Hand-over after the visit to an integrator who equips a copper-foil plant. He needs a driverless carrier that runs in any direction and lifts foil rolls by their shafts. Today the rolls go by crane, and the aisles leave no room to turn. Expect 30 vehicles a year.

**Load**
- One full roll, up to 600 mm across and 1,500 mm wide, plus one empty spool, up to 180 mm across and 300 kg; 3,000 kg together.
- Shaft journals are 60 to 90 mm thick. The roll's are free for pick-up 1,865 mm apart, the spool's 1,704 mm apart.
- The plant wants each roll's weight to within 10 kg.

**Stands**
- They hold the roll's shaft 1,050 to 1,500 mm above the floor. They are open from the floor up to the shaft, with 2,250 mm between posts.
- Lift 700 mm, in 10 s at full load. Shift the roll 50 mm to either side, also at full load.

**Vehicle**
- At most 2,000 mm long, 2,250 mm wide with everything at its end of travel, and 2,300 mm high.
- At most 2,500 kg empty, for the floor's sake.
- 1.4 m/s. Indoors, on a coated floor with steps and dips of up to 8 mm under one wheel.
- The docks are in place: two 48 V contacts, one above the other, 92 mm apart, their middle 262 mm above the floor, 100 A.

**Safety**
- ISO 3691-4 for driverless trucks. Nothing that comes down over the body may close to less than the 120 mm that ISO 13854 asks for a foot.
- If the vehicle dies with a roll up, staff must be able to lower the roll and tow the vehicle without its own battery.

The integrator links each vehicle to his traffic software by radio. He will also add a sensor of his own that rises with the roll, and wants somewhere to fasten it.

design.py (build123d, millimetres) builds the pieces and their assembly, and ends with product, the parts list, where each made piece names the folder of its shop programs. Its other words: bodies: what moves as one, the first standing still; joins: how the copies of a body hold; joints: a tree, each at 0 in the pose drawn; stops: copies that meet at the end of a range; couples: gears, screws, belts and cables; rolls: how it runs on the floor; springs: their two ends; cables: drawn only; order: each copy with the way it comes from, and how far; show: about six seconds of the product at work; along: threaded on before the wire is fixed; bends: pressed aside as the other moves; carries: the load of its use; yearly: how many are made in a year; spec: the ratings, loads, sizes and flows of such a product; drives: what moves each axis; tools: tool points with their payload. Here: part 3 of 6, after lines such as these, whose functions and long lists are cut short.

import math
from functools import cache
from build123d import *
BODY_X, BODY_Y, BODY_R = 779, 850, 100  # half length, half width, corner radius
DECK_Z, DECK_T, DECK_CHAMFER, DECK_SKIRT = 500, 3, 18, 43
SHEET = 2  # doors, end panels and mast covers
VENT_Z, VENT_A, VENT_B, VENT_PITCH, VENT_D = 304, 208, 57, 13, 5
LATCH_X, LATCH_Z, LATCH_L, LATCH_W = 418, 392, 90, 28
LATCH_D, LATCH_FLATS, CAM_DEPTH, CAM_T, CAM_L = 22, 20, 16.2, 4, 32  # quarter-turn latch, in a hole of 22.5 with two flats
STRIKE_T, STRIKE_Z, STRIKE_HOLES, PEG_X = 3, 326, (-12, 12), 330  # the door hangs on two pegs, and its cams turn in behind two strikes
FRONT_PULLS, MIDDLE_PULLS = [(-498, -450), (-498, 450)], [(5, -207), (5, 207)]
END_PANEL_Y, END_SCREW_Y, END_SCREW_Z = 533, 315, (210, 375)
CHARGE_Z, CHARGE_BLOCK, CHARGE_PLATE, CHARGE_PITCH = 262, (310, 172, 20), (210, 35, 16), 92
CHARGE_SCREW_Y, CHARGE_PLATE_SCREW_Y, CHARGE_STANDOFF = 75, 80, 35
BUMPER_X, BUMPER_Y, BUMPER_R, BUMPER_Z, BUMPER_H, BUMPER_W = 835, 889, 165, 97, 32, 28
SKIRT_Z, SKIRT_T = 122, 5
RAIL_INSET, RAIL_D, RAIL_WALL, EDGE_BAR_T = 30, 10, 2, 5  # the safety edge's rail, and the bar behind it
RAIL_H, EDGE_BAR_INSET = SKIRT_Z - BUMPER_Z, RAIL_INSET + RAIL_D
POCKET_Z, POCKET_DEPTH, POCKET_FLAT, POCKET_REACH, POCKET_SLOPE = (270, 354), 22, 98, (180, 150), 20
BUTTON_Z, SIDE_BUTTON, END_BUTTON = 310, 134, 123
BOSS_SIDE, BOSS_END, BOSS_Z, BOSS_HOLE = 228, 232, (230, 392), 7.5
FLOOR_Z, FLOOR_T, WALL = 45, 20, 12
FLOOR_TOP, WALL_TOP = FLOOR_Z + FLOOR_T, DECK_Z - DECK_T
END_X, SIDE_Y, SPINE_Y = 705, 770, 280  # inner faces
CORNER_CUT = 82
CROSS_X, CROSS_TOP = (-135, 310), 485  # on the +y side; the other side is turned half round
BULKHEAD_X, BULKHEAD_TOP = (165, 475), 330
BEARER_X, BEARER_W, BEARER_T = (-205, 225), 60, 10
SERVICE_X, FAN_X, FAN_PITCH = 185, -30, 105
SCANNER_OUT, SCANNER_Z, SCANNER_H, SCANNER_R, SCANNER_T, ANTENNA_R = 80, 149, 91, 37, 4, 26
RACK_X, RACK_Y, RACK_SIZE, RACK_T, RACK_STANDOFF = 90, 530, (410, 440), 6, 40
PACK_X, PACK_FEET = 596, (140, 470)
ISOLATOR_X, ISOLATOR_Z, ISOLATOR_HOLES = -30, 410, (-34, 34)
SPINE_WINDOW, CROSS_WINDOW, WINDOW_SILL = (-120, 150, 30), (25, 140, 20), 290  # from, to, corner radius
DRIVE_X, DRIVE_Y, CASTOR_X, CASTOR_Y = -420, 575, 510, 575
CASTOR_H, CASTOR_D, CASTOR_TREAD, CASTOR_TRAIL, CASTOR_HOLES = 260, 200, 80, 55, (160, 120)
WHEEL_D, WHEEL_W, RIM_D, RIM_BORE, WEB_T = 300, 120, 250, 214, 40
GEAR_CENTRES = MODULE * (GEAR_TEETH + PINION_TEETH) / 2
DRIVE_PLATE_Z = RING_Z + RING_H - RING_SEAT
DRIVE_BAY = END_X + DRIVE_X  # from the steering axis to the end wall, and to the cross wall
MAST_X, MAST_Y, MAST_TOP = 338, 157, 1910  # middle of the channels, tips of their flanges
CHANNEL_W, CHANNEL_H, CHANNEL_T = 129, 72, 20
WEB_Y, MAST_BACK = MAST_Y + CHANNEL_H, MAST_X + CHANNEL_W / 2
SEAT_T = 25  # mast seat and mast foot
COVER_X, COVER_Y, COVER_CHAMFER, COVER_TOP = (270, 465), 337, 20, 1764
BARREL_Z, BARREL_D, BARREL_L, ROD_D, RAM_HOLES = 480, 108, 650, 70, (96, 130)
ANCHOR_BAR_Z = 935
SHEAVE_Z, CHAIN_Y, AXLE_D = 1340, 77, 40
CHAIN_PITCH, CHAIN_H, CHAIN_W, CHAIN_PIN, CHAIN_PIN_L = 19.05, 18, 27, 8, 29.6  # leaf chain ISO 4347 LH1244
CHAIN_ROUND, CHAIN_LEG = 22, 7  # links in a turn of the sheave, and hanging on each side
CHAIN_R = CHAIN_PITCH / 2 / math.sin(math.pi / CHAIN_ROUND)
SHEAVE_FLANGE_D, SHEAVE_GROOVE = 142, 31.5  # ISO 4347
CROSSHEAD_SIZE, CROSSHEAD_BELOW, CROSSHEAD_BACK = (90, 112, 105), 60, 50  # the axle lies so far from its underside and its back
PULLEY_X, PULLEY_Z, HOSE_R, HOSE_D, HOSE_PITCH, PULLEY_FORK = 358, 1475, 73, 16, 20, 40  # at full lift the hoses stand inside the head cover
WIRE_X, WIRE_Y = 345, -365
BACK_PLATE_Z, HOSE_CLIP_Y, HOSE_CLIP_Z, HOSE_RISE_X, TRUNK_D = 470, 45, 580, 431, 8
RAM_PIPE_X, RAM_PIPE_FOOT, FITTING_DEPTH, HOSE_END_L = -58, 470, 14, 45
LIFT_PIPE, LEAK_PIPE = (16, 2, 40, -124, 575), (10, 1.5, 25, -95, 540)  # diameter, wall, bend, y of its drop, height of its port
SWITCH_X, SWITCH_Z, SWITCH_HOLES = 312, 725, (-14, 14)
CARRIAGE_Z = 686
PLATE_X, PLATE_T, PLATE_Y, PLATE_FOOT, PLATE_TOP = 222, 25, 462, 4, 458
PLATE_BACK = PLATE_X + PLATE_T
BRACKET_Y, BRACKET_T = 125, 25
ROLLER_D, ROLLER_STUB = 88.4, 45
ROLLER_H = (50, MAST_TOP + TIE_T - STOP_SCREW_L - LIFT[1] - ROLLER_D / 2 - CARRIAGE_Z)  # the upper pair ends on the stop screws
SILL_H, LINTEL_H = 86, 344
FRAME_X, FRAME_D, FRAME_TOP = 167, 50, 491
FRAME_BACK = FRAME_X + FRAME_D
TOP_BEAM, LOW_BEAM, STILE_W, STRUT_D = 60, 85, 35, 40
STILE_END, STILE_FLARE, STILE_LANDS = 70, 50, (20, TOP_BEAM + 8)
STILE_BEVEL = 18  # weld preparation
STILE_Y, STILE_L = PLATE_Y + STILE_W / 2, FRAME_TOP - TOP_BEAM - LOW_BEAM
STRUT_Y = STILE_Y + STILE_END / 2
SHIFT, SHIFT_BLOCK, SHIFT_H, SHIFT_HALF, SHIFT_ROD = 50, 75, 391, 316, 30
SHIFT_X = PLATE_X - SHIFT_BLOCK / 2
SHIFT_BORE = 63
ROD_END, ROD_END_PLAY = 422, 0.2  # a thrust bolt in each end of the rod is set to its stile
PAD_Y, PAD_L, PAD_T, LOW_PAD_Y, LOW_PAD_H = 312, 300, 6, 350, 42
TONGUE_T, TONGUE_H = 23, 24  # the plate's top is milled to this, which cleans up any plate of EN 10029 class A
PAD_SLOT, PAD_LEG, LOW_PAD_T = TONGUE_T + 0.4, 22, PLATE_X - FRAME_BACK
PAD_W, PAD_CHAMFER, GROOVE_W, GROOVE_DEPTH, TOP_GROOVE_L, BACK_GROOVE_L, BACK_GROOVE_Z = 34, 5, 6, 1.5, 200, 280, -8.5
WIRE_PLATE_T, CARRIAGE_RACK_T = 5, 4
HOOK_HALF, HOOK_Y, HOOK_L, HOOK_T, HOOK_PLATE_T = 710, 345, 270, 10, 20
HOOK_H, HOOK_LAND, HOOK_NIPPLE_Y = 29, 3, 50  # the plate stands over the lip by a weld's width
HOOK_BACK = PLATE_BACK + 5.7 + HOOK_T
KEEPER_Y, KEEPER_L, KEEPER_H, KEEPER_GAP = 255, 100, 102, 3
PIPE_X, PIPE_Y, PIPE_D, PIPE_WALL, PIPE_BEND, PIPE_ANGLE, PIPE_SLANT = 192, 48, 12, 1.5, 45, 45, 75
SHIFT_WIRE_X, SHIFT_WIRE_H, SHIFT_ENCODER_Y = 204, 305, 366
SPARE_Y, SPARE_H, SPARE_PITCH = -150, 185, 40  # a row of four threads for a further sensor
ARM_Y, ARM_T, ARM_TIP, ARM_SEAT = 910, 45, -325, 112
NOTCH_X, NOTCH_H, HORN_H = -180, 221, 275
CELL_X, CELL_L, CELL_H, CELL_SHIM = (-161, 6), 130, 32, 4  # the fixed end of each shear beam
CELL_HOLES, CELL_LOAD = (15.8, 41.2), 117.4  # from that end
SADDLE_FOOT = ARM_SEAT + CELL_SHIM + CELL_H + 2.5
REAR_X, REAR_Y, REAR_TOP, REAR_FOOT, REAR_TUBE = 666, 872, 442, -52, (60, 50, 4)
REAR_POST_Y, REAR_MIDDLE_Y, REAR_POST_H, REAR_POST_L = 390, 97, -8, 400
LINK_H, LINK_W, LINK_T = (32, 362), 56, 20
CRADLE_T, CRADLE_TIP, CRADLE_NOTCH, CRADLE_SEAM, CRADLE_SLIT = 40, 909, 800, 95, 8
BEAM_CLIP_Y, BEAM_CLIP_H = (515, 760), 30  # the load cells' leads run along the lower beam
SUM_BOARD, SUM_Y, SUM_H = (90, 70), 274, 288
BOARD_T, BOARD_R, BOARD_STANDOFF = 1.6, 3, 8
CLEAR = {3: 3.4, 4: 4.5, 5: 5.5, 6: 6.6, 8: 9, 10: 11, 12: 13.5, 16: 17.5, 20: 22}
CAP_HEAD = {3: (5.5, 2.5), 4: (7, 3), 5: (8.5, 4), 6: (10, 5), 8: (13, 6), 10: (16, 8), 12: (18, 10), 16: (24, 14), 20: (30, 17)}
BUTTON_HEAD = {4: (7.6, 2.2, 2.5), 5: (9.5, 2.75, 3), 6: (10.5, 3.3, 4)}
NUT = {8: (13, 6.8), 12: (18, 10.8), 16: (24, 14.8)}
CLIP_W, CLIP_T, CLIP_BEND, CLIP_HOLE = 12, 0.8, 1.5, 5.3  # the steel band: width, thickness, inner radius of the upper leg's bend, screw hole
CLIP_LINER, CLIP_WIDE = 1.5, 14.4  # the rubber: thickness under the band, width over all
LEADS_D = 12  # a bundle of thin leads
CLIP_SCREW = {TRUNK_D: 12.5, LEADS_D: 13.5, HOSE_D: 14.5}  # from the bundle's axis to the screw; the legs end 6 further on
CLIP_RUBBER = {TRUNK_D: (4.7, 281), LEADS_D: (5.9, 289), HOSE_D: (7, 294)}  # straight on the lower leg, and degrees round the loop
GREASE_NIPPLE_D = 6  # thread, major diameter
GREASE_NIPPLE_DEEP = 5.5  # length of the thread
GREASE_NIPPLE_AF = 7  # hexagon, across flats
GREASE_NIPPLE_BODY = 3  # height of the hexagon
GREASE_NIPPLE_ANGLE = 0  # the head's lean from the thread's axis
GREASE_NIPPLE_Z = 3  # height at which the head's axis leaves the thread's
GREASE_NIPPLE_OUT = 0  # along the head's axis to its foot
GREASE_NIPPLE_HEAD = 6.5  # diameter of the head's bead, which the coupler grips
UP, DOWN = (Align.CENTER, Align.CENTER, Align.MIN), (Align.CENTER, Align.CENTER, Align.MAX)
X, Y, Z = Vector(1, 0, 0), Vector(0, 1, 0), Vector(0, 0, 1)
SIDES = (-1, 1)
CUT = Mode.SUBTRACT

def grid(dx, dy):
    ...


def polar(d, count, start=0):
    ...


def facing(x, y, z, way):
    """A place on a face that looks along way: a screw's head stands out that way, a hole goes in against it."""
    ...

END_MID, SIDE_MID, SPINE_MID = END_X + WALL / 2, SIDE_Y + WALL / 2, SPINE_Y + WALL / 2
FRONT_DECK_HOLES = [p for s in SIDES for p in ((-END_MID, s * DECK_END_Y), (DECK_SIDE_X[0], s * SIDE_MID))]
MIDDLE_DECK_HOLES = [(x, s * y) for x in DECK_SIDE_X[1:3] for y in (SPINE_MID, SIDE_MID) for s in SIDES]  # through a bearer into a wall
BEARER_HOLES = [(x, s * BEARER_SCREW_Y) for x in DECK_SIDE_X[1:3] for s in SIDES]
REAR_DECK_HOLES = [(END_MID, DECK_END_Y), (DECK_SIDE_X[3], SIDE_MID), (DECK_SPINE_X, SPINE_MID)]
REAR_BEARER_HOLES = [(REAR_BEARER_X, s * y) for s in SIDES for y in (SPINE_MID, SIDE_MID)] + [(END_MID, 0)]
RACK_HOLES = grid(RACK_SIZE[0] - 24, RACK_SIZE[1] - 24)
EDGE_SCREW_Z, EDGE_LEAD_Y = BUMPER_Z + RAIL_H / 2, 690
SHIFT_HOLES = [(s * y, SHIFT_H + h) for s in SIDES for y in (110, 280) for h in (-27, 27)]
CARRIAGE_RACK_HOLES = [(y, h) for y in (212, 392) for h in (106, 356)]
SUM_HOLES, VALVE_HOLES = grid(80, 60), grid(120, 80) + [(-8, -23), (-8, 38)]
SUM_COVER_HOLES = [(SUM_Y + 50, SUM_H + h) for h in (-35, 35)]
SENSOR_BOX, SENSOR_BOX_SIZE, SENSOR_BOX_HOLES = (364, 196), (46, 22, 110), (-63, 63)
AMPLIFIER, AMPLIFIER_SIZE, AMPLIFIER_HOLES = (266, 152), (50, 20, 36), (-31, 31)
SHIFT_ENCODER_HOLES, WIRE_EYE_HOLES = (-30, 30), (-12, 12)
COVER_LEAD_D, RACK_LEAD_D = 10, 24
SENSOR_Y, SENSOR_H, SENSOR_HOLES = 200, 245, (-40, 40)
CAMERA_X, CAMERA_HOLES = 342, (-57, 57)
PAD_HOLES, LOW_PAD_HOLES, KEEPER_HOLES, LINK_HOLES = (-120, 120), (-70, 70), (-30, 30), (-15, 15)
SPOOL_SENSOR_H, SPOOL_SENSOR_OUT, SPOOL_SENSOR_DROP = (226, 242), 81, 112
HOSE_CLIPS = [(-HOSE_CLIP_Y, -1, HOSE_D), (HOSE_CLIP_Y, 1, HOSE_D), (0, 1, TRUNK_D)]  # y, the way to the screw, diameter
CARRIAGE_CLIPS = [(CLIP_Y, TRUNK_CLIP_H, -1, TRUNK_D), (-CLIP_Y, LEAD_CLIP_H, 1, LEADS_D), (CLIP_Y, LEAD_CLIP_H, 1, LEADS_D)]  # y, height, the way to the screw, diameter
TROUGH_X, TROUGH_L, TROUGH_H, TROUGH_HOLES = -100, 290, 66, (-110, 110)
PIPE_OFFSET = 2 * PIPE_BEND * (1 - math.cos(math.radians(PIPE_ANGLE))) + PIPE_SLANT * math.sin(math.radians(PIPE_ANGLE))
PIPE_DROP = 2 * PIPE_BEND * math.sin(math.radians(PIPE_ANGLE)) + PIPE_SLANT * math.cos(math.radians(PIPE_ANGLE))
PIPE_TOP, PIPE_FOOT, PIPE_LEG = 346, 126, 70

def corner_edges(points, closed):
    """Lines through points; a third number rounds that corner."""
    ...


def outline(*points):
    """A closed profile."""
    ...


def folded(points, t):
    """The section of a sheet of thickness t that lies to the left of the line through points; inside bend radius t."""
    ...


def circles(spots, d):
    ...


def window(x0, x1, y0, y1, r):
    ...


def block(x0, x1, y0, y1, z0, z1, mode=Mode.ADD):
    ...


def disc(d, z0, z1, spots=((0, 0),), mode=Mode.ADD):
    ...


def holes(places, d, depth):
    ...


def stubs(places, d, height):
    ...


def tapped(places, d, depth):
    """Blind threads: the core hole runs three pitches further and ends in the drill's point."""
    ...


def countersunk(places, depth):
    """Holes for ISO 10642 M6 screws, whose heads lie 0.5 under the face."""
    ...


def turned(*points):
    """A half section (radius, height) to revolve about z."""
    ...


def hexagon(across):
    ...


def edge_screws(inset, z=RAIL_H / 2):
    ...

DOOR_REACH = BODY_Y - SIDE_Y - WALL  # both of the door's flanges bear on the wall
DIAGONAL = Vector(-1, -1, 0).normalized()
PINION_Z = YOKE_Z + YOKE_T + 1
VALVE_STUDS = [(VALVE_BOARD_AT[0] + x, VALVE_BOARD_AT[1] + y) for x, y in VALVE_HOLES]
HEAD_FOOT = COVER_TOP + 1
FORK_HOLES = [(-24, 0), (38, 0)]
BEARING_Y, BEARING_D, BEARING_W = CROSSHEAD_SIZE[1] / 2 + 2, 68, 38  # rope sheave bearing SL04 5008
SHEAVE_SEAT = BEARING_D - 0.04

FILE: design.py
def sheave(stock):
    """Tread, groove and flanges are those of ISO 4347; the bearing's seat is P7, and is ground after the tread is hardened."""
    tread, flange, seat, width = round(CHAIN_R - CHAIN_H / 2, 1), SHEAVE_FLANGE_D / 2, SHEAVE_SEAT / 2 - stock, BEARING_W + 3
    near, far = [CHAIN_Y - BEARING_Y + s * SHEAVE_GROOVE / 2 for s in SIDES]
    with BuildPart() as p:
        revolve(turned((seat + 1 + stock, 0), (flange, 0), (flange, near), (tread, near), (tread, far), (flange, far), (flange, width), (30.5, width), (30.5, BEARING_W), (seat, BEARING_W), (seat, 1 + stock)), Axis.Z)
    return p.part


def make_sheave():
    return sheave(0)


CHAIN_END = CHAIN_LEG * CHAIN_PITCH + CHAIN_H / 2


@cache
def make_chain():
    """The links over the sheave; the two strands that pull them down change their length, and are drawn as cables"""
    leg = [-k * CHAIN_PITCH for k in range(1, CHAIN_LEG + 1)]
    pins = [(CHAIN_R, z) for z in leg[::-1]] + polar(2 * CHAIN_R, CHAIN_ROUND)[: CHAIN_ROUND // 2 + 1] + [(-CHAIN_R, z) for z in leg]
    with BuildPart() as p:
        for row in range(5):
            with BuildSketch(Plane.XZ.offset((row - 2.5) * CHAIN_W / 5)):
                for a, b in list(zip(pins, pins[1:]))[row % 2 :: 2]:
                    with Locations(Location(((a[0] + b[0]) / 2, (a[1] + b[1]) / 2), math.degrees(math.atan2(b[1] - a[1], b[0] - a[0])))):
                        Rectangle(CHAIN_PITCH, CHAIN_H - 4)
                    with Locations(a, b):
                        Circle(CHAIN_H / 2)
            extrude(amount=CHAIN_W / 5)
        stubs([facing(x, -CHAIN_PIN_L / 2, z, Y) for x, z in pins], CHAIN_PIN, CHAIN_PIN_L)
    return p.part


ANCHOR_L, THIN_NUT, TAKE_UP = 65, 8, 20  # the two anchors of a chain take up 40; it is worn out at 3%, which is 32
ANCHOR_NECK = THIN_NUT + TAKE_UP
ANCHOR_H = ANCHOR_NECK + 43


def make_chain_anchor():
    """An M16 stem, set by its nuts; the top of its plate lies on z = 0, as with a new chain."""
    with BuildPart() as p:
        disc(16, -ANCHOR_L, ANCHOR_NECK)
        with BuildSketch(Plane.XZ):
            add(outline((-11, ANCHOR_NECK), (11, ANCHOR_NECK), (11, ANCHOR_H, 9), (-11, ANCHOR_H, 9)))
        extrude(amount=CHAIN_W / 2, both=True)
        stubs([facing(0, -CHAIN_W / 2 - 2, ANCHOR_H - 12, Y)], CHAIN_PIN, CHAIN_W + 4)
    return p.part


FORK_T, FORK_W, FORK_H, FORK_X = 5, 80, 172, 8
SLEEVE_D, SLEEVE_BORE, GUARD_D, GUARD_L = 25, 17, 10, 55
GUARD_Z = SHEAVE_Z + CHAIN_R + (CHAIN_H + GUARD_D) / 2 + 2


def make_chain_guard():
    with BuildPart() as p:
        disc(GUARD_D, 0, GUARD_L)
    return p.part


def make_pulley_fork():
    foot = SHEAVE_Z - CROSSHEAD_BELOW + CROSSHEAD_SIZE[2]
    with BuildPart() as p:
        extrude(Plane.YZ.offset(FORK_X) * folded([(-PULLEY_FORK, FORK_H), (-PULLEY_FORK, 0), (PULLEY_FORK, 0), (PULLEY_FORK, FORK_H)], FORK_T), amount=FORK_W / 2, both=True)
        holes([facing(PULLEY_X - MAST_X, PULLEY_FORK, PULLEY_Z - foot, Y)], CLEAR[16], 2 * PULLEY_FORK)
        disc(CLEAR[8], 0, FORK_T, FORK_HOLES, CUT)
    return p.part


def make_hose_pulley():
    half, bore = PULLEY_FORK - FORK_T - 0.5, SLEEVE_D / 2 + 0.15
    with BuildPart() as p:
        revolve(turned((bore, -half), (20, -half), (20, 3 - half), (HOSE_R, 3 - half), (HOSE_R, half - 3), (20, half - 3), (20, half), (bore, half)), Axis.Z)
        for z, d in ((-HOSE_PITCH, HOSE_D), (0, TRUNK_D), (HOSE_PITCH, HOSE_D)):
            root, low, high = HOSE_R - d / 2, z - (d + 1) / 2, z + (d + 1) / 2
            revolve(turned((root, low), (HOSE_R, low), (HOSE_R, high), (root, high)), Axis.Z, mode=CUT)
    return p.part


def make_pulley_sleeve():
    with BuildPart() as p:
        disc(SLEEVE_D, FORK_T - PULLEY_FORK, PULLEY_FORK - FORK_T)
        disc(SLEEVE_BORE, FORK_T - PULLEY_FORK, PULLEY_FORK - FORK_T, mode=CUT)
    return p.part


# ======== Carriage
MANIFOLD_HOLES = [(258, s * 38) for s in SIDES]
HOSE_X = 272  # the hoses come down here, between the carriage plate and the cylinder
LINK_Y = REAR_POST_Y + REAR_TUBE[1] / 2 + LINK_T / 2


def carriage_blank():
    with BuildPart() as p:
        with BuildSketch(Plane.YZ):
            add(outline((-PLATE_Y, PLATE_FOOT, 5), (PLATE_Y, PLATE_FOOT, 5), (PLATE_Y, PLATE_TOP), (-PLATE_Y, PLATE_TOP)))
            window(8 - BRACKET_Y, BRACKET_Y - 8, SILL_H, LINTEL_H, 12)
            for s in SIDES:
                window(s * 225, s * 408, SILL_H + 34, LINTEL_H, 12)
            circles(SHIFT_HOLES, CLEAR[10])
            circles([(s * KEEPER_Y + y, KEEPER_H) for s in SIDES for y in KEEPER_HOLES], 10)
            circles([(s * LOW_PAD_Y + y, LOW_PAD_H) for s in SIDES for y in (0, *LOW_PAD_HOLES)], 6)  # a grease nipple between two screws
            circles([(SPARE_Y, SPARE_H + k * SPARE_PITCH) for k in range(4)], 10)
        extrude(amount=PLATE_T)
    return p.part


def make_carriage_plate():
    with BuildPart() as p:
        add(carriage_blank())
        for s in SIDES:
            block((PLATE_T + s * TONGUE_T) / 2, (1 + s) * PLATE_T / 2, -PLATE_Y, PLATE_Y, PLATE_TOP - TONGUE_H, PLATE_TOP, CUT)
        tapped([(PLATE_T / 2, s * PAD_Y + y, PLATE_TOP) for s in SIDES for y in PAD_HOLES], 6, 14)
        tapped([facing(0, s * SENSOR_Y, SENSOR_H + h, -X) for s in SIDES for h in SENSOR_HOLES], 5, 11)
        tapped([facing(0, y, h + way * CLIP_SCREW[d], -X) for y, h, way, d in CARRIAGE_CLIPS], 5, 11)
        tapped([facing(PLATE_T, y, h, X) for y, h in CARRIAGE_RACK_HOLES], 5, 11)
    return p.part


def make_roller_bracket():
    """x is measured from the rollers."""
    front, top = PLATE_BACK - MAST_X, ROLLER_H[1] + 58
    with BuildPart() as p:
        with BuildSketch(Plane.XZ):
            add(outline((front, PLATE_FOOT), (45, PLATE_FOOT, 30), (45, top, 40), (-62, top, 50), (-62, 425, 6), (front, 425)))
            circles([(0, h) for h in ROLLER_H], ROLLER_STUB)
        extrude(amount=BRACKET_T / 2, both=True)
    return p.part


ROLLER_FACE = WEB_Y - CHANNEL_T - BRACKET_Y - BRACKET_T - 0.3


def make_roller_stub():
    """Its shoulder lies at z = 0; the side roller in its end runs on the channel's web."""
    with BuildPart() as p:
        revolve(turned((6, 1 - BRACKET_T), (ROLLER_STUB / 2 - 1, 1 - BRACKET_T), (ROLLER_STUB / 2 - 0.02, 2 - BRACKET_T), (ROLLER_STUB / 2 - 0.02, 0), (34, 0), (34, 18), (28, 18), (28, 48), (32, 48), (32, ROLLER_FACE - 4),
                       (0, ROLLER_FACE - 4), (0, -2), (6, -2)), Axis.Z)
        with Locations((0, 0, ROLLER_FACE - 16)):
            Cylinder(16, 22, rotation=(0, 90, 0))
    return p.part


def make_roller():
    with BuildPart() as p:
        revolve(turned((28.03, 18.1), (ROLLER_D / 2, 18.1, 3), (ROLLER_D / 2, 47.9, 3), (28.03, 47.9)), Axis.Z)
    return p.part


def make_anchor_plate():
    """x is measured from the cylinder."""
    front = PLATE_BACK - MAST_X
    with BuildPart() as p:
        with BuildSketch():
            add(outline((front, -BRACKET_Y), (-38, -BRACKET_Y), (-38, BRACKET_Y), (front, BRACKET_Y)))
            circles([(0, 0)], BARREL_D + 10)
            circles([(-CHAIN_R, s * CHAIN_Y) for s in SIDES], CLEAR[16])
            circles([(x - MAST_X, y) for x, y in MANIFOLD_HOLES], 8)
        extrude(amount=-SEAT_T)
    return p.part


def rear_link(camera):
    with BuildPart() as p:
        with BuildSketch(Plane.XZ):
            add(outline((0, -LINK_W / 2), (REAR_X + 30 - PLATE_BACK, -LINK_W / 2, 5), (REAR_X + 30 - PLATE_BACK, LINK_W / 2, 5), (0, LINK_W / 2)))
            circles([(REAR_X - PLATE_BACK + x, 0) for x in LINK_HOLES], CLEAR[12])
        extrude(amount=LINK_T / 2, both=True)
        if camera:
            tapped([(CAMERA_X - PLATE_BACK + x, 0, LINK_W / 2) for x in CAMERA_HOLES], 6, 14)
    return p.part


def make_rear_link():
    return rear_link(False)


def make_camera_link():
    return rear_link(True)


def make_wire_plate():
    """It lies on the lower near link, and reaches in under the draw-wire encoder."""
    x, y, flush = WIRE_X - CAMERA_X, WIRE_Y + LINK_Y, LINK_T / 2
    with BuildPart() as p:
        with BuildSketch():
            add(outline((-68, -flush, 4), (68, -flush, 4), (68, flush, 4), (x + 8, flush, 5), (x + 8, y + 10, 6), (x - 8, y + 10, 6), (x - 8, flush, 5), (-68, flush, 4)))
            circles([(hole, 0) for hole in CAMERA_HOLES], CLEAR[6])
            circles([(x, y)], 5)
        extrude(amount=WIRE_PLATE_T)
    return p.part


def make_docking_camera():
    with BuildPart() as p:
        block(-66, 66, -14, 14, 0, 5)
        block(-15, 15, -12, 12, 5, 82)
        with BuildSketch(Plane.XY.offset(82)):
            RectangleRounded(86, 52, 4)
        extrude(amount=46)
        holes([facing(-43, 0, 112, -X)], 14, 3)  # lens
        disc(24, 128, 152)  # plug
        with BuildSketch(Plane.XZ):  # its guard
            add(outline((-32, 128), (32, 128), (32, 160, 8), (-32, 160, 8)))
            add(outline((-29, 128), (29, 128), (29, 157, 5), (-29, 157, 5)), mode=CUT)
        extrude(amount=3, both=True)
        disc(CLEAR[6], 0, 5, [(x, 0) for x in CAMERA_HOLES], CUT)
    return p.part

def make_top_pad():
    """Its corners clear the hook's welds. Each nipple stays over its grease groove through the whole shift."""
    slot, side = PAD_SLOT / 2, PAD_W / 2
    half = [(slot, 0), (slot, -PAD_LEG), (side, -PAD_LEG), (side, PAD_T - PAD_CHAMFER), (side - PAD_CHAMFER, PAD_T)]
    with BuildPart() as p:
        with BuildSketch(Plane.XZ):
            add(outline(*half, *[(-x, z) for x, z in half[::-1]]))
        extrude(amount=PAD_L / 2, both=True)
        countersunk([(0, y, PAD_T) for y in PAD_HOLES], PAD_T)
        with BuildSketch(Plane.XY.offset(PAD_T)):
            SlotOverall(TOP_GROOVE_L, GROOVE_W, rotation=90)
        extrude(amount=-GROOVE_DEPTH, mode=CUT)
        with BuildSketch(Plane.YZ.offset(side)):
            with Locations((0, BACK_GROOVE_Z)):
                SlotOverall(BACK_GROOVE_L, GROOVE_W)
        extrude(amount=-GROOVE_DEPTH, mode=CUT)
    return p.part


def make_lower_pad():
    with BuildPart() as p:
        with BuildSketch():
            Rectangle(200, 60)
            SlotOverall(110, 6, mode=CUT)  # grease pocket
        extrude(amount=LOW_PAD_T)
        countersunk([(x, 0, LOW_PAD_T) for x in LOW_PAD_HOLES], LOW_PAD_T)
    return p.part


KEEPER_UNDER, KEEPER_REACH, KEEPER_LIP = LOW_BEAM + KEEPER_GAP - KEEPER_H, PLATE_X - FRAME_X + 6 + KEEPER_GAP, (8, 16.5)


def make_keeper():
    """Its back lies on x = 0, its screws on z = 0."""
    front, foot = -KEEPER_REACH - KEEPER_LIP[0], KEEPER_UNDER - KEEPER_LIP[1]
    with BuildPart() as p:
        with BuildSketch(Plane.XZ):
            add(outline((0, KEEPER_UNDER), (0, 15.5), (front, 15.5), (front, foot), (-KEEPER_REACH, foot), (-KEEPER_REACH, KEEPER_UNDER)))
        extrude(amount=KEEPER_L / 2, both=True)
        holes([facing(front, y, 0, -X) for y in KEEPER_HOLES], CLEAR[10], -front)
        holes([facing(front, y, 0, -X) for y in KEEPER_HOLES], 18, 12)
    return p.part


KEEPER_SEAT = PLATE_X - KEEPER_REACH - KEEPER_LIP[0] + 12
PIPE_SPOTS = [(PIPE_X + s * 9, s * PIPE_Y) for s in SIDES]
PIPE_FEET = [(x, y - math.copysign(PIPE_OFFSET, y)) for x, y in PIPE_SPOTS]


def make_shift_cylinder():
    """A block with one chamber in its middle; the bore runs along y through the origin."""
    with BuildPart() as p:
        with BuildSketch(Plane.XZ):
            Rectangle(SHIFT_BLOCK, SHIFT_BLOCK)
        extrude(amount=SHIFT_HALF, both=True)
        stubs([facing(0, s * SHIFT_HALF, 0, s * Y) for s in SIDES], 48, 24)
        holes([facing(0, SHIFT_HALF + 24, 0, Y)], SHIFT_ROD + 0.1, 2 * SHIFT_HALF + 48)
        holes([facing(0, SHIFT + 25, 0, Y)], SHIFT_BORE, 2 * SHIFT + 50)
        holes([facing(PLATE_X - SHIFT_X, y, h - SHIFT_H, X) for y, h in SHIFT_HOLES], 10, 20)
        plug = facing(-SHIFT_BLOCK / 2, 0, 0, -X)  # bleed plug
        stubs([plug], 28, 4)
        extrude(plug * Pos(0, 0, 4) * hexagon(10), amount=-4, mode=CUT)
        for x, y in PIPE_SPOTS:
            extrude(Pos(x - SHIFT_X, y, -SHIFT_BLOCK / 2) * hexagon(19), amount=PIPE_TOP - SHIFT_H + SHIFT_BLOCK / 2 - 14)  # cutting-ring fitting
            disc(PIPE_D, PIPE_TOP - SHIFT_H - 14, PIPE_TOP - SHIFT_H, [(x - SHIFT_X, y)], CUT)
    return p.part


def make_shift_rod():
    with BuildPart() as p:
        disc(SHIFT_ROD, -ROD_END, ROD_END)
        disc(SHIFT_BORE - 0.1, -25, 25)
        holes([facing(0, 0, s * ROD_END, s * Z) for s in SIDES], 16, 40)
        for s, side in grid(2, 2):  # spanner flats
            block(-20, 20, side * 13.5, side * 20, s * (ROD_END - 14), s * ROD_END, CUT)
    return p.part


def make_shift_pipe():
    """It hangs from the origin and steps toward +x."""
    tangent = PIPE_BEND * math.tan(math.radians(PIPE_ANGLE / 2))
    line = [(0, 0), (0, -PIPE_LEG - tangent, PIPE_BEND), (PIPE_OFFSET, tangent - PIPE_LEG - PIPE_DROP, PIPE_BEND), (PIPE_OFFSET, PIPE_FOOT - PIPE_TOP)]
    with BuildPart() as p:
        with BuildSketch():
            Circle(PIPE_D / 2)
            Circle(PIPE_D / 2 - PIPE_WALL, mode=CUT)
        sweep(path=Plane.XZ * Wire(corner_edges(line, False)))
    return p.part


HOSE_END_H = 205


def make_lock_valve():
    """It lies on the sill; the hoses come down at its back, the pipes leave at its front."""
    with BuildPart() as p:
        block(PIPE_X - 22, MAST_X - 58, -47, 47, 0, 26)
        block(PIPE_X - 22, PLATE_X, -47, 47, 0, KEEPER_GAP, CUT)  # over the frame's lower beam
        disc(CLEAR[8], 0, 26, MANIFOLD_HOLES, CUT)
        for x, y in PIPE_FEET:
            extrude(Pos(x, y, 26) * hexagon(19), amount=PIPE_FOOT - SILL_H - 26 + 14)
            disc(PIPE_D, PIPE_FOOT - SILL_H, PIPE_FOOT - SILL_H + 14, [(x, y)], CUT)
        for s in SIDES:
            extrude(Pos(HOSE_X - 1, s * HOSE_PITCH, 26) * Rot(0, 0, 30) * hexagon(17), amount=36)
            disc(17, 62, HOSE_END_H - SILL_H, [(HOSE_X - 1, s * HOSE_PITCH)])  # hose ferrule
        stubs([facing(PIPE_X - 22, s * 22, 14, -X) for s in SIDES], 18, 8)  # cartridges
    return p.part


RACK_LEAD = (318, 170)


def make_carriage_rack():
    with BuildPart() as p:
        with BuildSketch(Plane.YZ):
            add(outline((200, 94, 4), (410, 94, 4), (410, 368, 4), (200, 368, 4)))
            circles(CARRIAGE_RACK_HOLES, CLEAR[5])
            circles([(SUM_Y + y, SUM_H + h) for h, y in SUM_HOLES], 3)
            circles(SUM_COVER_HOLES, 4)
            circles([(SENSOR_BOX[0], SENSOR_BOX[1] + h) for h in SENSOR_BOX_HOLES], 4)
            circles([(AMPLIFIER[0] + y, AMPLIFIER[1]) for y in AMPLIFIER_HOLES], 4)
            circles([(SHIFT_ENCODER_Y, SHIFT_WIRE_H + h) for h in SHIFT_ENCODER_HOLES], 4)
            circles([RACK_LEAD], RACK_LEAD_D)
            window(268, 292, 350, 380, 4)  # round a screw of the shift cylinder
        extrude(amount=CARRIAGE_RACK_T)
    return p.part


def grommet(hole, sheet, bore):
    """Its flange lies on z = 0, and its lip snaps behind the sheet."""
    r = hole / 2 - 0.05
    with BuildPart() as p:
        revolve(turned((bore / 2, 1.5), (r + 2, 1.5, 1), (r + 2, 0), (r, 0), (r, -sheet), (r + 0.6, -sheet), (r - 0.5, -sheet - 2.5), (bore / 2, -sheet - 2.5)), Axis.Z)
    return p.part


def make_junction_cover():
    """It is open toward z = 0; x is the height."""
    with BuildPart() as p:
        with BuildSketch():
            RectangleRounded(SUM_BOARD[0] + 14, SUM_BOARD[1] + 14, 4)
        extrude(amount=56)
        chamfer(p.edges().group_by(Axis.Z)[-1], 2)
        with BuildSketch():
            with Locations((0, 47)):
                RectangleRounded(90, 20, 4)
            circles([(h - SUM_H, y - SUM_Y) for y, h in SUM_COVER_HOLES], CLEAR[4])
        extrude(amount=4)
        with BuildSketch():
            RectangleRounded(SUM_BOARD[0] + 8, SUM_BOARD[1] + 8, 2)
        extrude(amount=53, mode=CUT)
        block(-60, -45, -36, 36, 0, 46, CUT)  # the leads come in from below
    return p.part


def make_distance_sensor():
    """Its foot lies on z = 0; y is the height."""
    with BuildPart() as p:
        with BuildSketch():
            RectangleRounded(24, 96, 3)
            circles([(0, h) for h in SENSOR_HOLES], CLEAR[5])
        extrude(amount=3)
        block(-14, 14, -30, 30, 3, 36)
        stubs([facing(s * 14, y, 16, s * X) for s in SIDES for y in (-18, 18)], 7, 2)  # screws of its case
    return p.part


def make_shift_encoder():
    """Its foot lies on x = 0; the wire leaves along +y."""
    out = SHIFT_WIRE_X - PLATE_BACK
    with BuildPart() as p:
        block(-5, 0, -10, 10, SHIFT_ENCODER_HOLES[0] - 6, SHIFT_ENCODER_HOLES[1] + 6)
        block(out - 10, 0, -24, 24, -23, 23)
        stubs([facing(out, 24, 0, Y)], 10, 6)
        holes([facing(-5, 0, z, -X) for z in SHIFT_ENCODER_HOLES], CLEAR[4], 5)
    return p.part


def make_wire_eye():
    """Its foot lies on z = 0; y is the height."""
    with BuildPart() as p:
        with BuildSketch():
            RectangleRounded(12, 36, 3)
            circles([(0, h) for h in WIRE_EYE_HOLES], CLEAR[4])
        extrude(amount=2)
        disc(6, 2, 8)
    return p.part


def make_sensor_window():
    with BuildPart() as p:
        Box(18, 48, 1.5, align=UP)
    return p.part


# ======== Shift frame and arms
def bar(depth, length, height):
    with BuildPart() as p:
        with BuildSketch():
            Rectangle(depth, length, align=(Align.MAX, Align.CENTER))
        extrude(amount=height)
    return p.part


def make_top_beam():
    return bar(FRAME_D, 2 * ARM_Y, TOP_BEAM)


def make_lower_beam():
    with BuildPart() as p:
        add(bar(FRAME_D, 2 * ARM_Y, LOW_BEAM))
        tapped([facing(-FRAME_D, s * y, BEAM_CLIP_H + CLIP_SCREW[LEADS_D], -X) for y in BEAM_CLIP_Y for s in SIDES], 5, 11)
    return p.part


def stile_outline():
    """It flares toward both beams, so that their welds see 65 MPa with a full roll."""
    waist, end, foot, head = STILE_W / 2, STILE_END / 2, STILE_LANDS[0], STILE_L - STILE_LANDS[1]
    flare = math.sqrt(STILE_FLARE**2 - (STILE_FLARE - end + waist) ** 2)
    with BuildSketch() as section:
        Rectangle(STILE_END, STILE_L, align=(Align.CENTER, Align.MIN))
        with Locations(*[(s * (waist + STILE_FLARE), (foot + head) / 2) for s in SIDES]):
            SlotCenterToCenter(head - foot - 2 * flare, 2 * STILE_FLARE, rotation=90, mode=CUT)
    return Plane.YZ * section.sketch.face()


def make_stile():
    """Its inner face looks to -y; the far one takes the eye of the encoder's wire. The bevels at both ends are welded full and ground flush; the sides take fillets of 8 throat."""
    with BuildPart() as p:
        extrude(stile_outline(), amount=FRAME_D / 2, both=True)
        ends = p.edges().filter_by(Axis.Y).group_by(Axis.Z)
        chamfer(ends[0] + ends[-1], STILE_BEVEL)
        tapped([facing(SHIFT_WIRE_X - FRAME_X - FRAME_D / 2, -STILE_W / 2, SHIFT_WIRE_H - LOW_BEAM + h, -Y) for h in WIRE_EYE_HOLES], 4, 9)
    return p.part


def make_strut():
    return bar(STRUT_D, ARM_Y - STRUT_Y, TOP_BEAM)


def make_slide_bar():
    return bar(6, 2 * PLATE_Y + 20, 35)


def make_hook_plate():
    """It stiffens the top beam and lies on the top pads; its middle is cut back for the chains."""
    reach = HOOK_BACK + HOOK_LAND - FRAME_BACK
    with BuildPart() as p:
        with BuildSketch():
            half = [(0, HOOK_HALF), (15, HOOK_HALF), (reach, HOOK_Y + HOOK_L / 2 + 10), (reach, 180), (32, 160)]
            add(outline(*half, *[(x, -y) for x, y in half[::-1]]))
            circles([(PLATE_X + PLATE_T / 2 - FRAME_BACK, s * PAD_Y) for s in SIDES], 6)  # grease nipples
        extrude(amount=HOOK_PLATE_T)
    return p.part


def make_hook_lip():
    """Its back lies on x = 0, its grease nipple on z = 0."""
    with BuildPart() as p:
        block(-HOOK_T, 0, -HOOK_L / 2, HOOK_L / 2, -HOOK_H / 2, HOOK_H / 2)
        holes([facing(0, HOOK_NIPPLE_Y, 0, X)], 6, HOOK_T)
    return p.part


def make_gusset():
    with BuildPart() as p:
        with BuildSketch():
            add(outline((0, 0), (-100, 0), (-100, 12), (-12, 100), (0, 100)))
        extrude(amount=WALL / 2, both=True)
    return p.part


CELL_SCREWS = [x - back for x in CELL_X for back in CELL_HOLES]
SADDLE_SCREWS = [x - CELL_LOAD for x in CELL_X]
SADDLE_BORE, SADDLE_SINK = 20, 60
SHIM_L, SEAT_CUT = 57, 1  # the seats of the shims are milled into the cut edge


def arm_outline():
    return outline((ARM_TIP, 56, 8), (-235, 0, 20), (96, 0, 15), (132, -30, 40), (168, 0, 15), (FRAME_BACK, 0, 10), (FRAME_BACK, FRAME_TOP, 10), (146, FRAME_TOP, 5), (72, 247), (62, 247), (62, 217, 8), (38, 207, 8),
                   (11, 207, 3), (11, 154, 3), (62, 154, 10), (62, ARM_SEAT + SEAT_CUT, 10), (ARM_TIP, ARM_SEAT + SEAT_CUT))


def make_far_arm():
    """Its inner face lies on y = 0."""
    with BuildPart() as p:
        with BuildSketch(Plane.XZ):
            add(arm_outline())
        extrude(amount=-ARM_T)
        for x in CELL_X:
            block(x - SHIM_L - 2, x + 2, 0, ARM_T, ARM_SEAT, ARM_SEAT + SEAT_CUT, CUT)
        tapped([(x, ARM_T / 2, ARM_SEAT) for x in CELL_SCREWS], 12, 24)
        tapped([facing(TROUGH_X + x, 0, TROUGH_H, -Y) for x in TROUGH_HOLES], 5, 11)
    return p.part


def make_near_arm():
    with BuildPart() as p:
        add(make_far_arm())
        mirror(about=Plane.XZ, mode=Mode.REPLACE)
    return p.part


def saddle_outline():
    foot, relief, n = SADDLE_FOOT, SADDLE_FOOT + 10, NOTCH_X
    return outline((ARM_TIP, ARM_SEAT + 4), (-300, ARM_SEAT + 4), (-300, foot, 6), (-222, foot), (-212, relief, 10), (-166, relief, 10), (-156, foot), (-56, foot), (-46, relief, 10), (8, relief), (8, 210, 8.5), (37, 210, 10),
                   (59, 219), (59, 250), (-52, 259, 10), (-82, HORN_H, 10), (n + 56, HORN_H, 3), (n + 12, NOTCH_H, 10), (n - 12, NOTCH_H, 10), (n - 56, HORN_H, 3), (-292, HORN_H, 3), (ARM_TIP, 256, 5))


def make_saddle():
    with BuildPart() as p:
        with BuildSketch(Plane.XZ):
            add(saddle_outline())
            with Locations((NOTCH_X + 4, 184)):
                SlotOverall(106, 17, mode=CUT)
        extrude(amount=ARM_T / 2, both=True)
        holes([(x, 0, HORN_H) for x in SADDLE_SCREWS], CLEAR[12], HORN_H - SADDLE_FOOT)
        holes([(x, 0, HORN_H) for x in SADDLE_SCREWS], SADDLE_BORE, SADDLE_SINK)
    return p.part


def make_load_cell():
    """The fixed end and its gland lie at x = 0."""
    with BuildPart() as p:
        block(-CELL_L, 0, -CELL_H / 2, CELL_H / 2, 0, CELL_H)
        holes([facing(-76, s * CELL_H / 2, CELL_H / 2, s * Y) for s in SIDES], 22, 5)
        disc(13, 0, CELL_H, [(-x, 0) for x in CELL_HOLES], CUT)
        disc(12, 0, CELL_H, [(-CELL_LOAD, 0)], CUT)
        stubs([facing(0, 0, CELL_H / 2, X)], 13, 14)
    return p.part


def make_cell_shim():
    with BuildPart() as p:
        with BuildSketch():
            Rectangle(SHIM_L, CELL_H, align=(Align.MAX, Align.CENTER))
            circles([(-x, 0) for x in CELL_HOLES], 13)
        extrude(amount=CELL_SHIM)
    return p.part


def make_cable_trough():
    """It lies against the arm at y = 0, its screws on z = 0."""
    with BuildPart() as p:
        extrude(Plane.YZ * folded([(0, -9), (0, 16), (-34, 16), (-34, 76), (-12, 76)], SHEET), amount=TROUGH_L / 2, both=True)
        holes([facing(x, -SHEET, 0, -Y) for x in TROUGH_HOLES], CLEAR[5], SHEET)
    return p.part


# ======== Rear frame
def tube(plane, width, height, length):
    wall = REAR_TUBE[2]
    with BuildSketch(plane) as section:
        RectangleRounded(width, height, 2 * wall)
        RectangleRounded(width - 2 * wall, height - 2 * wall, wall, mode=CUT)
    extrude(section.sketch, amount=length / 2, both=True)


def make_rear_top_tube():
    with BuildPart() as p:
        tube(Plane.XZ, *REAR_TUBE[:2], 2 * REAR_Y)
        for s in SIDES:
            split(bisect_by=Plane((0, s * (REAR_Y - REAR_TUBE[1] / 2), 0), z_dir=(0, -s, 1)))
    return p.part


REAR_STILE_L = REAR_TOP - REAR_FOOT


def make_rear_stile():
    """The long side of its mitre lies on +y."""
    with BuildPart() as p:
        tube(Plane.XY, *REAR_TUBE[:2], REAR_STILE_L)
        split(bisect_by=Plane((0, 0, (REAR_STILE_L - REAR_TUBE[1]) / 2), z_dir=(0, 1, -1)))
    return p.part


def make_rear_lower_tube():
    with BuildPart() as p:
        tube(Plane.XZ, REAR_TUBE[0], 40, 2 * (REAR_Y - REAR_TUBE[1]))
    return p.part


REAR_POST_MID = REAR_POST_H + REAR_POST_L / 2


def make_rear_post():
    with BuildPart() as p:
        Box(*REAR_TUBE[:2], REAR_POST_L)
        tapped([facing(x, REAR_TUBE[1] / 2, h - REAR_POST_MID, Y) for x in LINK_HOLES for h in LINK_H], 12, 24)
    return p.part


def make_middle_post():
    with BuildPart() as p:
        tube(Plane.XY, *REAR_TUBE[:2], REAR_POST_L)
        holes([facing(0, REAR_TUBE[1] / 2, h - REAR_POST_MID, Y) for h in SPOOL_SENSOR_H], 4, REAR_TUBE[2])
    return p.part


def cradle_outline():
    tip, n = CRADLE_TIP - REAR_X - REAR_TUBE[0] / 2, CRADLE_NOTCH - REAR_X - REAR_TUBE[0] / 2
    seam, slit = CRADLE_SEAM, CRADLE_SLIT
    return outline((0, 0), (tip - 52, 0, 10), (tip, 56, 10), (tip, seam - 5), (tip - 6, seam), (tip, seam + 5), (tip, 192), (tip - 12, 204), (n + 42, 204, 3), (n + 7, 148, 8), (n - 7, 148, 8), (n - 42, 204, 3),
                   (slit, 204), (slit, seam), (0, seam))


def make_cradle():
    with BuildPart() as p:
        with BuildSketch(Plane.XZ):
            add(cradle_outline())
            with Locations((106, 109)):
                SlotOverall(116, 17, mode=CUT)
        extrude(amount=CRADLE_T / 2, both=True)
    return p.part


def make_spool_sensor():
    """Its foot lies on y = 0, between its two screws."""
    with BuildPart() as p:
        block(-12, 12, 0, 4, -28, 16)
        block(-12, 12, 4, SPOOL_SENSOR_OUT - 14, -28, -22)
        block(-16, 16, SPOOL_SENSOR_OUT - 14, SPOOL_SENSOR_OUT + 14, -SPOOL_SENSOR_DROP, -21)
        holes([facing(0, 4, s * 8, Y) for s in SIDES], CLEAR[4], 4)
        holes([facing(s * 16, SPOOL_SENSOR_OUT, z, s * X) for z in (-45, -75) for s in SIDES], 16, 2)  # lenses
    return p.part


# ======== Standard parts
def shank(d, length):
    return [(d / 2, 0), (d / 2, 0.5 - length), (d / 2 - 0.5, -length), (0, -length)]


@cache
def cap_screw(d, length):
    head, key = CAP_HEAD[d]
    with BuildPart() as p:
        revolve(turned((0, d), (head / 2 - d / 10, d), (head / 2, 0.9 * d), (head / 2, 0), *shank(d, length)), Axis.Z)
        extrude(Pos(0, 0, d) * hexagon(key), amount=-0.55 * d, mode=CUT)
    return p.part


@cache
def button_screw(d, length):
    head, high, key = BUTTON_HEAD[d]
    with BuildPart() as p:
        revolve(turned((0, high), (0.6 * key, high), (0.42 * head, 0.6 * high), (head / 2, 0.15 * high), (head / 2, 0), *shank(d, length)), Axis.Z)
        extrude(Pos(0, 0, high) * hexagon(key), amount=-0.6 * high, mode=CUT)
    return p.part


@cache
def sunk_screw(length):
    with BuildPart() as p:
        revolve(turned((0, 0), (6.72, 0), (3, -3.72), *shank(6, length)[1:]), Axis.Z)
        extrude(hexagon(4), amount=-2.2, mode=CUT)
    return p.part


def hex_bolt(d, length):
    with BuildPart() as p:
        revolve(turned((0, 0), *shank(d, length)), Axis.Z)
        extrude(hexagon(NUT[d][0]), amount=0.625 * d)
    return p.part


def set_screw(d, length):
    with BuildPart() as p:
        revolve(turned((0, 0), *shank(d, length)), Axis.Z)
        extrude(hexagon(d / 2), amount=-d / 2, mode=CUT)
    return p.part


@cache
def nut(d, height=None):
    height = height or NUT[d][1]
    with BuildPart() as p:
        extrude(hexagon(NUT[d][0]), amount=height)
        disc(d, 0, height, mode=CUT)
    return p.part


@cache
def lock_nut(d):
    """ISO 7040, with its nylon ring."""
    across, height = NUT[d]
    with BuildPart() as p:
        extrude(hexagon(across), amount=height)
        disc(0.9 * across, height, height + 0.3 * d)
        disc(d, 0, height + 0.3 * d, mode=CUT)
    return p.part


@cache
def clip_band(d):
    r, b = d / 2 + CLIP_LINER + CLIP_T / 2, CLIP_BEND + CLIP_T / 2  # to the middle of the band: the loop, the upper leg's bend
    zl, zu = r + CLIP_T / 2, 1.5 * CLIP_T + 0.2
    fall = math.asin((zl - zu - b) / (r + b))
    xb = (r + b) * math.cos(fall)
    deg, end = math.degrees(fall), CLIP_SCREW[d] + 6
    with BuildPart() as band:
        with BuildLine(Plane.XZ) as path:
            Line((end, CLIP_T / 2), (0, CLIP_T / 2))
            CenterArc((0, zl), r, -90, -270 - deg)
            CenterArc((xb, zu + b), b, 180 - deg, 90 + deg)
            Line((xb, zu), (end, zu))
        with BuildSketch(Plane(origin=(end, 0, CLIP_T / 2), x_dir=(0, 1, 0), z_dir=(-1, 0, 0))):
            Rectangle(CLIP_W, CLIP_T)
        sweep(path=path.line)
        with Locations((CLIP_SCREW[d], 0)):
            Cylinder(CLIP_HOLE / 2, 10, mode=Mode.SUBTRACT)
        fillet(band.edges().filter_by(Axis.Z).group_by(Axis.X)[-1], 0.4 * CLIP_W)  # the legs' rounded ends
    return band.part


@cache
def clip_liner(d):
    r = d / 2 + CLIP_LINER  # the band's inside
    zl, (run, arc) = r + CLIP_T, CLIP_RUBBER[d]
    with BuildPart() as liner:
        with BuildSketch(Plane.YZ) as channel:  # a channel that grips the band's edges
            with Locations((0, (CLIP_T + CLIP_LINER - 0.8) / 2)):
                Rectangle(CLIP_WIDE, CLIP_T + CLIP_LINER + 0.8)
            with Locations((0, CLIP_T / 2)):
                Rectangle(CLIP_W + 0.1, CLIP_T + 0.1, mode=Mode.SUBTRACT)
            with Locations((0, -0.5)):
                Rectangle(CLIP_W - 4, 1.2, mode=Mode.SUBTRACT)
        extrude(amount=run)
        revolve(channel.sketch, axis=Axis((0, 0, zl), (0, 1, 0)), revolution_arc=arc)
        split(bisect_by=Plane.XY)  # the screw presses the lips flat on the face below
    return liner.part


def make_grease_nipple_nipple():
    lean = math.radians(GREASE_NIPPLE_ANGLE)
    along = (math.sin(lean), 0, math.cos(lean))
    with BuildPart() as nipple:
        Cylinder(GREASE_NIPPLE_D / 2, GREASE_NIPPLE_DEEP, align=(Align.CENTER, Align.CENTER, Align.MAX))
        chamfer(nipple.edges().group_by(Axis.Z)[0], 0.6)
        with BuildSketch():
            RegularPolygon(GREASE_NIPPLE_AF / 2, 6, major_radius=False, rotation=30)  # a flat faces +x
        extrude(amount=GREASE_NIPPLE_BODY)
        with BuildSketch(Plane(origin=(0, 0, GREASE_NIPPLE_Z), x_dir=(along[2], 0, -along[0]), z_dir=(0, -1, 0))):  # half the head
            f = GREASE_NIPPLE_OUT
            Polygon((0, 0), (3, 0), (3, f), (2.45, f + 1.4), (2.45, f + 2.8), (GREASE_NIPPLE_HEAD / 2, f + 3.8), (GREASE_NIPPLE_HEAD / 2, f + 4.9), (1.6, f + 7.5), (0, f + 7.5), align=None)
        revolve(axis=Axis((0, 0, GREASE_NIPPLE_Z), along))
        with Locations(Plane(origin=(0, 0, GREASE_NIPPLE_Z), x_dir=(along[2], 0, -along[0]), z_dir=along).offset(GREASE_NIPPLE_OUT + 7.5)):
            Cylinder(1, 1, mode=Mode.SUBTRACT)
            with Locations((0, 0, -0.9)):
                Sphere(0.9)  # the ball that closes it
        with Locations((0, 0, -GREASE_NIPPLE_DEEP)):
            Cylinder(1.25, GREASE_NIPPLE_DEEP + GREASE_NIPPLE_Z, align=(Align.CENTER, Align.CENTER, Align.MIN), mode=Mode.SUBTRACT)
    return nipple.part


def washer(bore, outside, t):
    with BuildPart() as p:
        disc(outside, 0, t)
        disc(bore, 0, t, mode=CUT)
    return p.part


def dowel(d, length):
    with BuildPart() as p:
        disc(d + 0.02, 0, length)
        chamfer(p.edges().filter_by(GeomType.CIRCLE), d / 10)
    return p.part


def circlip(groove, t, width, lug):
    """DIN 471, as it sits in its groove."""
    inner = groove / 2
    with BuildPart() as p:
        with BuildSketch():
            with Locations((0, 0.2 * width)):
                Circle(inner + 0.8 * width)
            Rectangle(2.4 * lug, inner + lug, align=(Align.CENTER, Align.MAX))
            Circle(inner + lug, mode=Mode.INTERSECT)
            circles([(0, 0)], groove)
            circles([(s * 0.8 * lug, -inner - 0.4 * lug) for s in SIDES], 0.4 * lug)
            Rectangle(0.8 * lug, groove, align=(Align.CENTER, Align.MAX), mode=CUT)
        extrude(amount=t)
    return p.part


STANDOFFS = {3: (5.5, 6, 6), 6: (10, 10, 14), 8: (13, 12, 16)}  # across flats, stud, tapped depth


@cache
def standoff(d, length):
    across, stud, deep = STANDOFFS[d]
    with BuildPart() as p:
        extrude(hexagon(across), amount=length)
        disc(d, -stud, 0)
        disc(d, length - deep, length, mode=CUT)
    return p.part


# ======== Where the copies stand
TURNS = (Location(), Rot(0, 0, 180))
FLIPS = {-1: Rot(180, 0, 0), 1: Location()}
UNIT, CASTOR = Pos(DRIVE_X, DRIVE_Y), Pos(CASTOR_X, CASTOR_Y, CASTOR_H)
AXLE = Pos(0, 0, WHEEL_D / 2) * Rot(90, 0, 0)
PINION = Pos(0, -GEAR_CENTRES, PINION_Z) * Rot(0, 0, 90)
POWER, CONTROL = [turn * Pos(RACK_X, RACK_Y, FLOOR_TOP + RACK_STANDOFF) for turn in TURNS]
FLOOR = Pos(0, 0, FLOOR_TOP - RACK_T)  # the floor plate, taken as an equipment plate
DOOR, END_PANEL = facing(0, -BODY_Y, 0, -Y), facing(-BODY_X, 0, 0, -X)
CHARGER = facing(-END_X - WALL - CHARGE_STANDOFF, 0, CHARGE_Z, -X)
CORNER_WALLS = [turn * Pos(s * (CORNER_CUT / 2 - END_X), CORNER_CUT / 2 - SIDE_Y) * Rot(0, 0, -90 - s * 45) for s in (1, -1) for turn in TURNS]
SCANNERS, ANTENNAS = [[wall * Pos(SCANNER_OUT, 0, SCANNER_Z) for wall in walls] for walls in (CORNER_WALLS[:2], CORNER_WALLS[2:])]
GUIDE, ISOLATOR = Pos(CASTOR_X, CASTOR_Y), facing(ISOLATOR_X, SIDE_Y, ISOLATOR_Z, Y)
LIFT_PIPE_END, LEAK_PIPE_END = [Pos(MAST_X + RAM_PIPE_X, pipe[3], RAM_PIPE_FOOT) for pipe in (LIFT_PIPE, LEAK_PIPE)]
WIRE_EYE = facing(SHIFT_WIRE_X, PLATE_Y, CARRIAGE_Z + SHIFT_WIRE_H, -Y)
FAN = facing(FAN_X, SIDE_Y, VENT_Z, -Y)
PACK_Z = FLOOR_TOP + 20
HEAD_FACES = [facing(x, 0, HEAD_FOOT, s * X) for x, s in zip(COVER_X, SIDES)]
CROSSHEAD_TOP = SHEAVE_Z - CROSSHEAD_BELOW + CROSSHEAD_SIZE[2]
ANCHORS = [(MAST_X + way * CHAIN_R, s * CHAIN_Y, z) for way, z in ((-1, CARRIAGE_Z + SILL_H), (1, ANCHOR_BAR_Z + SEAT_T)) for s in SIDES]
WIRE_PLATE, CAMERA = [Pos(CAMERA_X, -LINK_Y, CARRIAGE_Z + h + LINK_W / 2) for h in LINK_H]
JUNCTION = Location(Plane((PLATE_BACK, SUM_Y, CARRIAGE_Z + SUM_H), x_dir=Z, z_dir=-X))
SADDLE_Y = ARM_Y + ARM_T / 2
BOARD_TOP = BOARD_STANDOFF + BOARD_T
VALVE_STUD_PLACES = [CONTROL * Pos(x, y, RACK_T) for x, y in VALVE_STUDS]
SUM_STUD_PLACES = [JUNCTION * Pos(x, y) for x, y in SUM_HOLES]


def twice(*places):
    """These places, and the same turned half round the vehicle's middle."""
    return [turn * place for turn in TURNS for place in places]


def on_units(*places):
    return twice(*[UNIT * place for place in places])


def on_corners(x, y, z, way):
    """One spot on the four corner panels: near front, far rear, near rear, far front."""
    return [turn * facing(s * (x - BODY_X), y - BODY_Y, z, Vector(s * way.X, way.Y, way.Z)) for s in (1, -1) for turn in TURNS]


def on_carriage(x, y, h, way=Z):
    return [facing(x, s * y, CARRIAGE_Z + h, Vector(way.X, s * way.Y, way.Z)) for s in SIDES]


def outward(x, y, z):
    """A pair whose own +y looks away from the middle."""
    return [Pos(x, s * y, z) * Rot(0, 0, 90 - s * 90) for s in SIDES]


def on_axle(y, z=SHEAVE_Z):
    return [facing(MAST_X, s * y, z, s * Y) for s in SIDES]


def raised(places, height):
    return [place * Pos(0, 0, height) for place in places]


def on_plate(plate, unit):
    return plate * Pos(*unit[0], RACK_T)


STOP_SEATS = on_corners((POCKET_FLAT + POCKET_DEPTH) / 2, (POCKET_FLAT + POCKET_DEPTH) / 2, BUTTON_Z, DIAGONAL)
SIDE_SEATS, END_SEATS = on_corners(SIDE_BUTTON, POCKET_DEPTH, BUTTON_Z, -Y), on_corners(POCKET_DEPTH, END_BUTTON, BUTTON_Z, -X)
SIDE_SPACERS = [place for z in BOSS_Z for place in on_corners(BOSS_SIDE, BODY_Y - SIDE_Y - WALL, z, -Y)]
END_SPACERS = [place for z in BOSS_Z for place in on_corners(BODY_X - END_X - WALL, BOSS_END, z, -X)]
LATCHES = twice(*[DOOR * Pos(s * LATCH_X, LATCH_Z) * Rot(0, 0, 90 + s * 90) for s in SIDES])
CAMS = twice(*[DOOR * Pos(s * LATCH_X, LATCH_Z, -CAM_DEPTH) for s in SIDES])
CAM_BACKS = [cam * facing(0, 0, -CAM_T, -Z) for cam in CAMS]
STRIKES = twice(*[DOOR * Pos(s * LATCH_X, STRIKE_Z, -DOOR_REACH) for s in SIDES])
SPACERS = twice(*[facing(-END_X - WALL, s * END_SCREW_Y, z, -X) for s in SIDES for z in END_SCREW_Z])
SPACER_L = BODY_X - END_X - WALL - SHEET
CHARGE_POSTS = [CHARGER * Pos(s * CHARGE_SCREW_Y, 0, -CHARGE_STANDOFF) for s in SIDES]
TERMINALS = [CHARGER * facing(0, s * CHARGE_PITCH / 2, CHARGE_BLOCK[2], -Z) * Rot(0, 0, 90 + s * 90) for s in SIDES]
CHARGE_PLATE_SEATS = [CHARGER * facing(x, y, 0, -Z) for x, y in grid(2 * CHARGE_PLATE_SCREW_Y, CHARGE_PITCH)]
RACK_POSTS = twice(*[Pos(RACK_X + x, RACK_Y + y, FLOOR_TOP) for x, y in RACK_HOLES])
BUFFERS = [Pos(PACK_X + x, y, FLOOR_TOP) for x, y in grid(*PACK_FEET)]
THRUST_BOLTS = on_carriage(SHIFT_X, STILE_Y - STILE_END / 2 - ROD_END_PLAY - 10, SHIFT_H, Y)
HOOK_LIPS = [Pos(HOOK_BACK, s * HOOK_Y, CARRIAGE_Z + PLATE_TOP + PAD_T - HOOK_H / 2) * FLIPS[s] for s in SIDES]
ROLLERS = [place for h in ROLLER_H for place in on_carriage(MAST_X, BRACKET_Y + BRACKET_T, h, Y)]
SENSORS = on_carriage(PLATE_X, SENSOR_Y, SENSOR_H, -X)
LOWER_PADS, TOP_PADS = on_carriage(PLATE_X, LOW_PAD_Y, LOW_PAD_H, -X), on_carriage(PLATE_X + PLATE_T / 2, PAD_Y, PLATE_TOP)

SHIMS = [place for x in CELL_X for place in on_carriage(x, SADDLE_Y, ARM_SEAT)]
TROUGHS = outward(TROUGH_X, ARM_Y, CARRIAGE_Z + TROUGH_H)
LIFT_SWITCH = facing(SWITCH_X, COVER_Y, SWITCH_Z, Y)
MAST_CLIPS = [facing(MAST_BACK + WALL, y, HOSE_CLIP_Z, X) * Rot(0, 0, 90 - way * 90) for y, way, _ in HOSE_CLIPS]
LEAD_CLIPS = [facing(PLATE_X, y, CARRIAGE_Z + h, -X) * Rot(0, 0, way * 90) for y, h, way, _ in CARRIAGE_CLIPS]
BEAM_CLIPS = [place * Rot(0, 0, 90) for y in BEAM_CLIP_Y for place in on_carriage(FRAME_X, y, BEAM_CLIP_H, -X)]
SPOOL_SENSORS = outward(REAR_X, REAR_MIDDLE_Y + REAR_TUBE[1] / 2, CARRIAGE_Z + sum(SPOOL_SENSOR_H) / 2)

AT = {
    # Chassis
    "Spine": [Pos(0, s * SPINE_MID) for s in SIDES],
    "Bulkhead": [Pos(x, 0) for x in BULKHEAD_X],
    "Cross wall": twice(*[Pos(x, SPINE_Y + WALL) for x in CROSS_X]),
    "End wall": [Pos(s * END_MID, 0) for s in SIDES],
    "Corner wall": CORNER_WALLS,
    "Drive ledge": on_units(*[turn * Pos(-DRIVE_BAY, 0, DRIVE_PLATE_Z) for turn in TURNS]),
    "Deck bearer": [Pos(x, 0, WALL_TOP) * turn for x, turn in zip(BEARER_X, TURNS)],
    "Rear bearer screw, thread lock": [Pos(x, y, WALL_TOP - 0.5) for x, y in REAR_BEARER_HOLES],
    "Spine trim": [Pos(sum(SPINE_WINDOW[:2]) / 2, s * SPINE_MID, WINDOW_SILL) for s in SIDES],
    "Cross wall trim": twice(*[Pos(x + WALL / 2, SPINE_Y + WALL + sum(CROSS_WINDOW[:2]) / 2, WINDOW_SILL) * Rot(0, 0, 90) for x in CROSS_X]),
    "Bumper skirt": twice(Pos(0, 0, SKIRT_Z)),
    **dict.fromkeys(("Edge bar", "Edge rail", "Safety edge"), twice(Pos(0, 0, BUMPER_Z))),
    "Rail screw, thread lock": twice(*edge_screws(EDGE_BAR_INSET - RAIL_WALL, EDGE_SCREW_Z)),
    # Covers
    "Deck corner": [turn * Pos(s * (BODY_R - BODY_X), BODY_R - BODY_Y, DECK_Z) * Rot(0, 0, 270 - s * 45) for s in (1, -1) for turn in TURNS],
    "Deck pull": [Pos(x, y, DECK_Z) for x, y in FRONT_PULLS + MIDDLE_PULLS],
    "Deck screw, thread lock": [Pos(x, y, DECK_Z) for x, y in FRONT_DECK_HOLES + BEARER_HOLES + [(x, s * y) for s in SIDES for x, y in REAR_DECK_HOLES]],
    "Bearer screw, thread lock": [Pos(x, y, DECK_Z) for x, y in MIDDLE_DECK_HOLES],
    "Door": twice(DOOR),
    "Latch": LATCHES,
    "Latch lever": LATCHES,
    "Latch nut": raised(LATCHES, -SHEET),
    "Latch cam": CAMS,
    "Cam washer": CAM_BACKS,
    "Cam screw, thread lock": raised(CAM_BACKS, 1.6),
    "Latch strike": STRIKES,
    "Strike screw, thread lock": [strike * Pos(x, 0, STRIKE_T) for strike in STRIKES for x in STRIKE_HOLES],
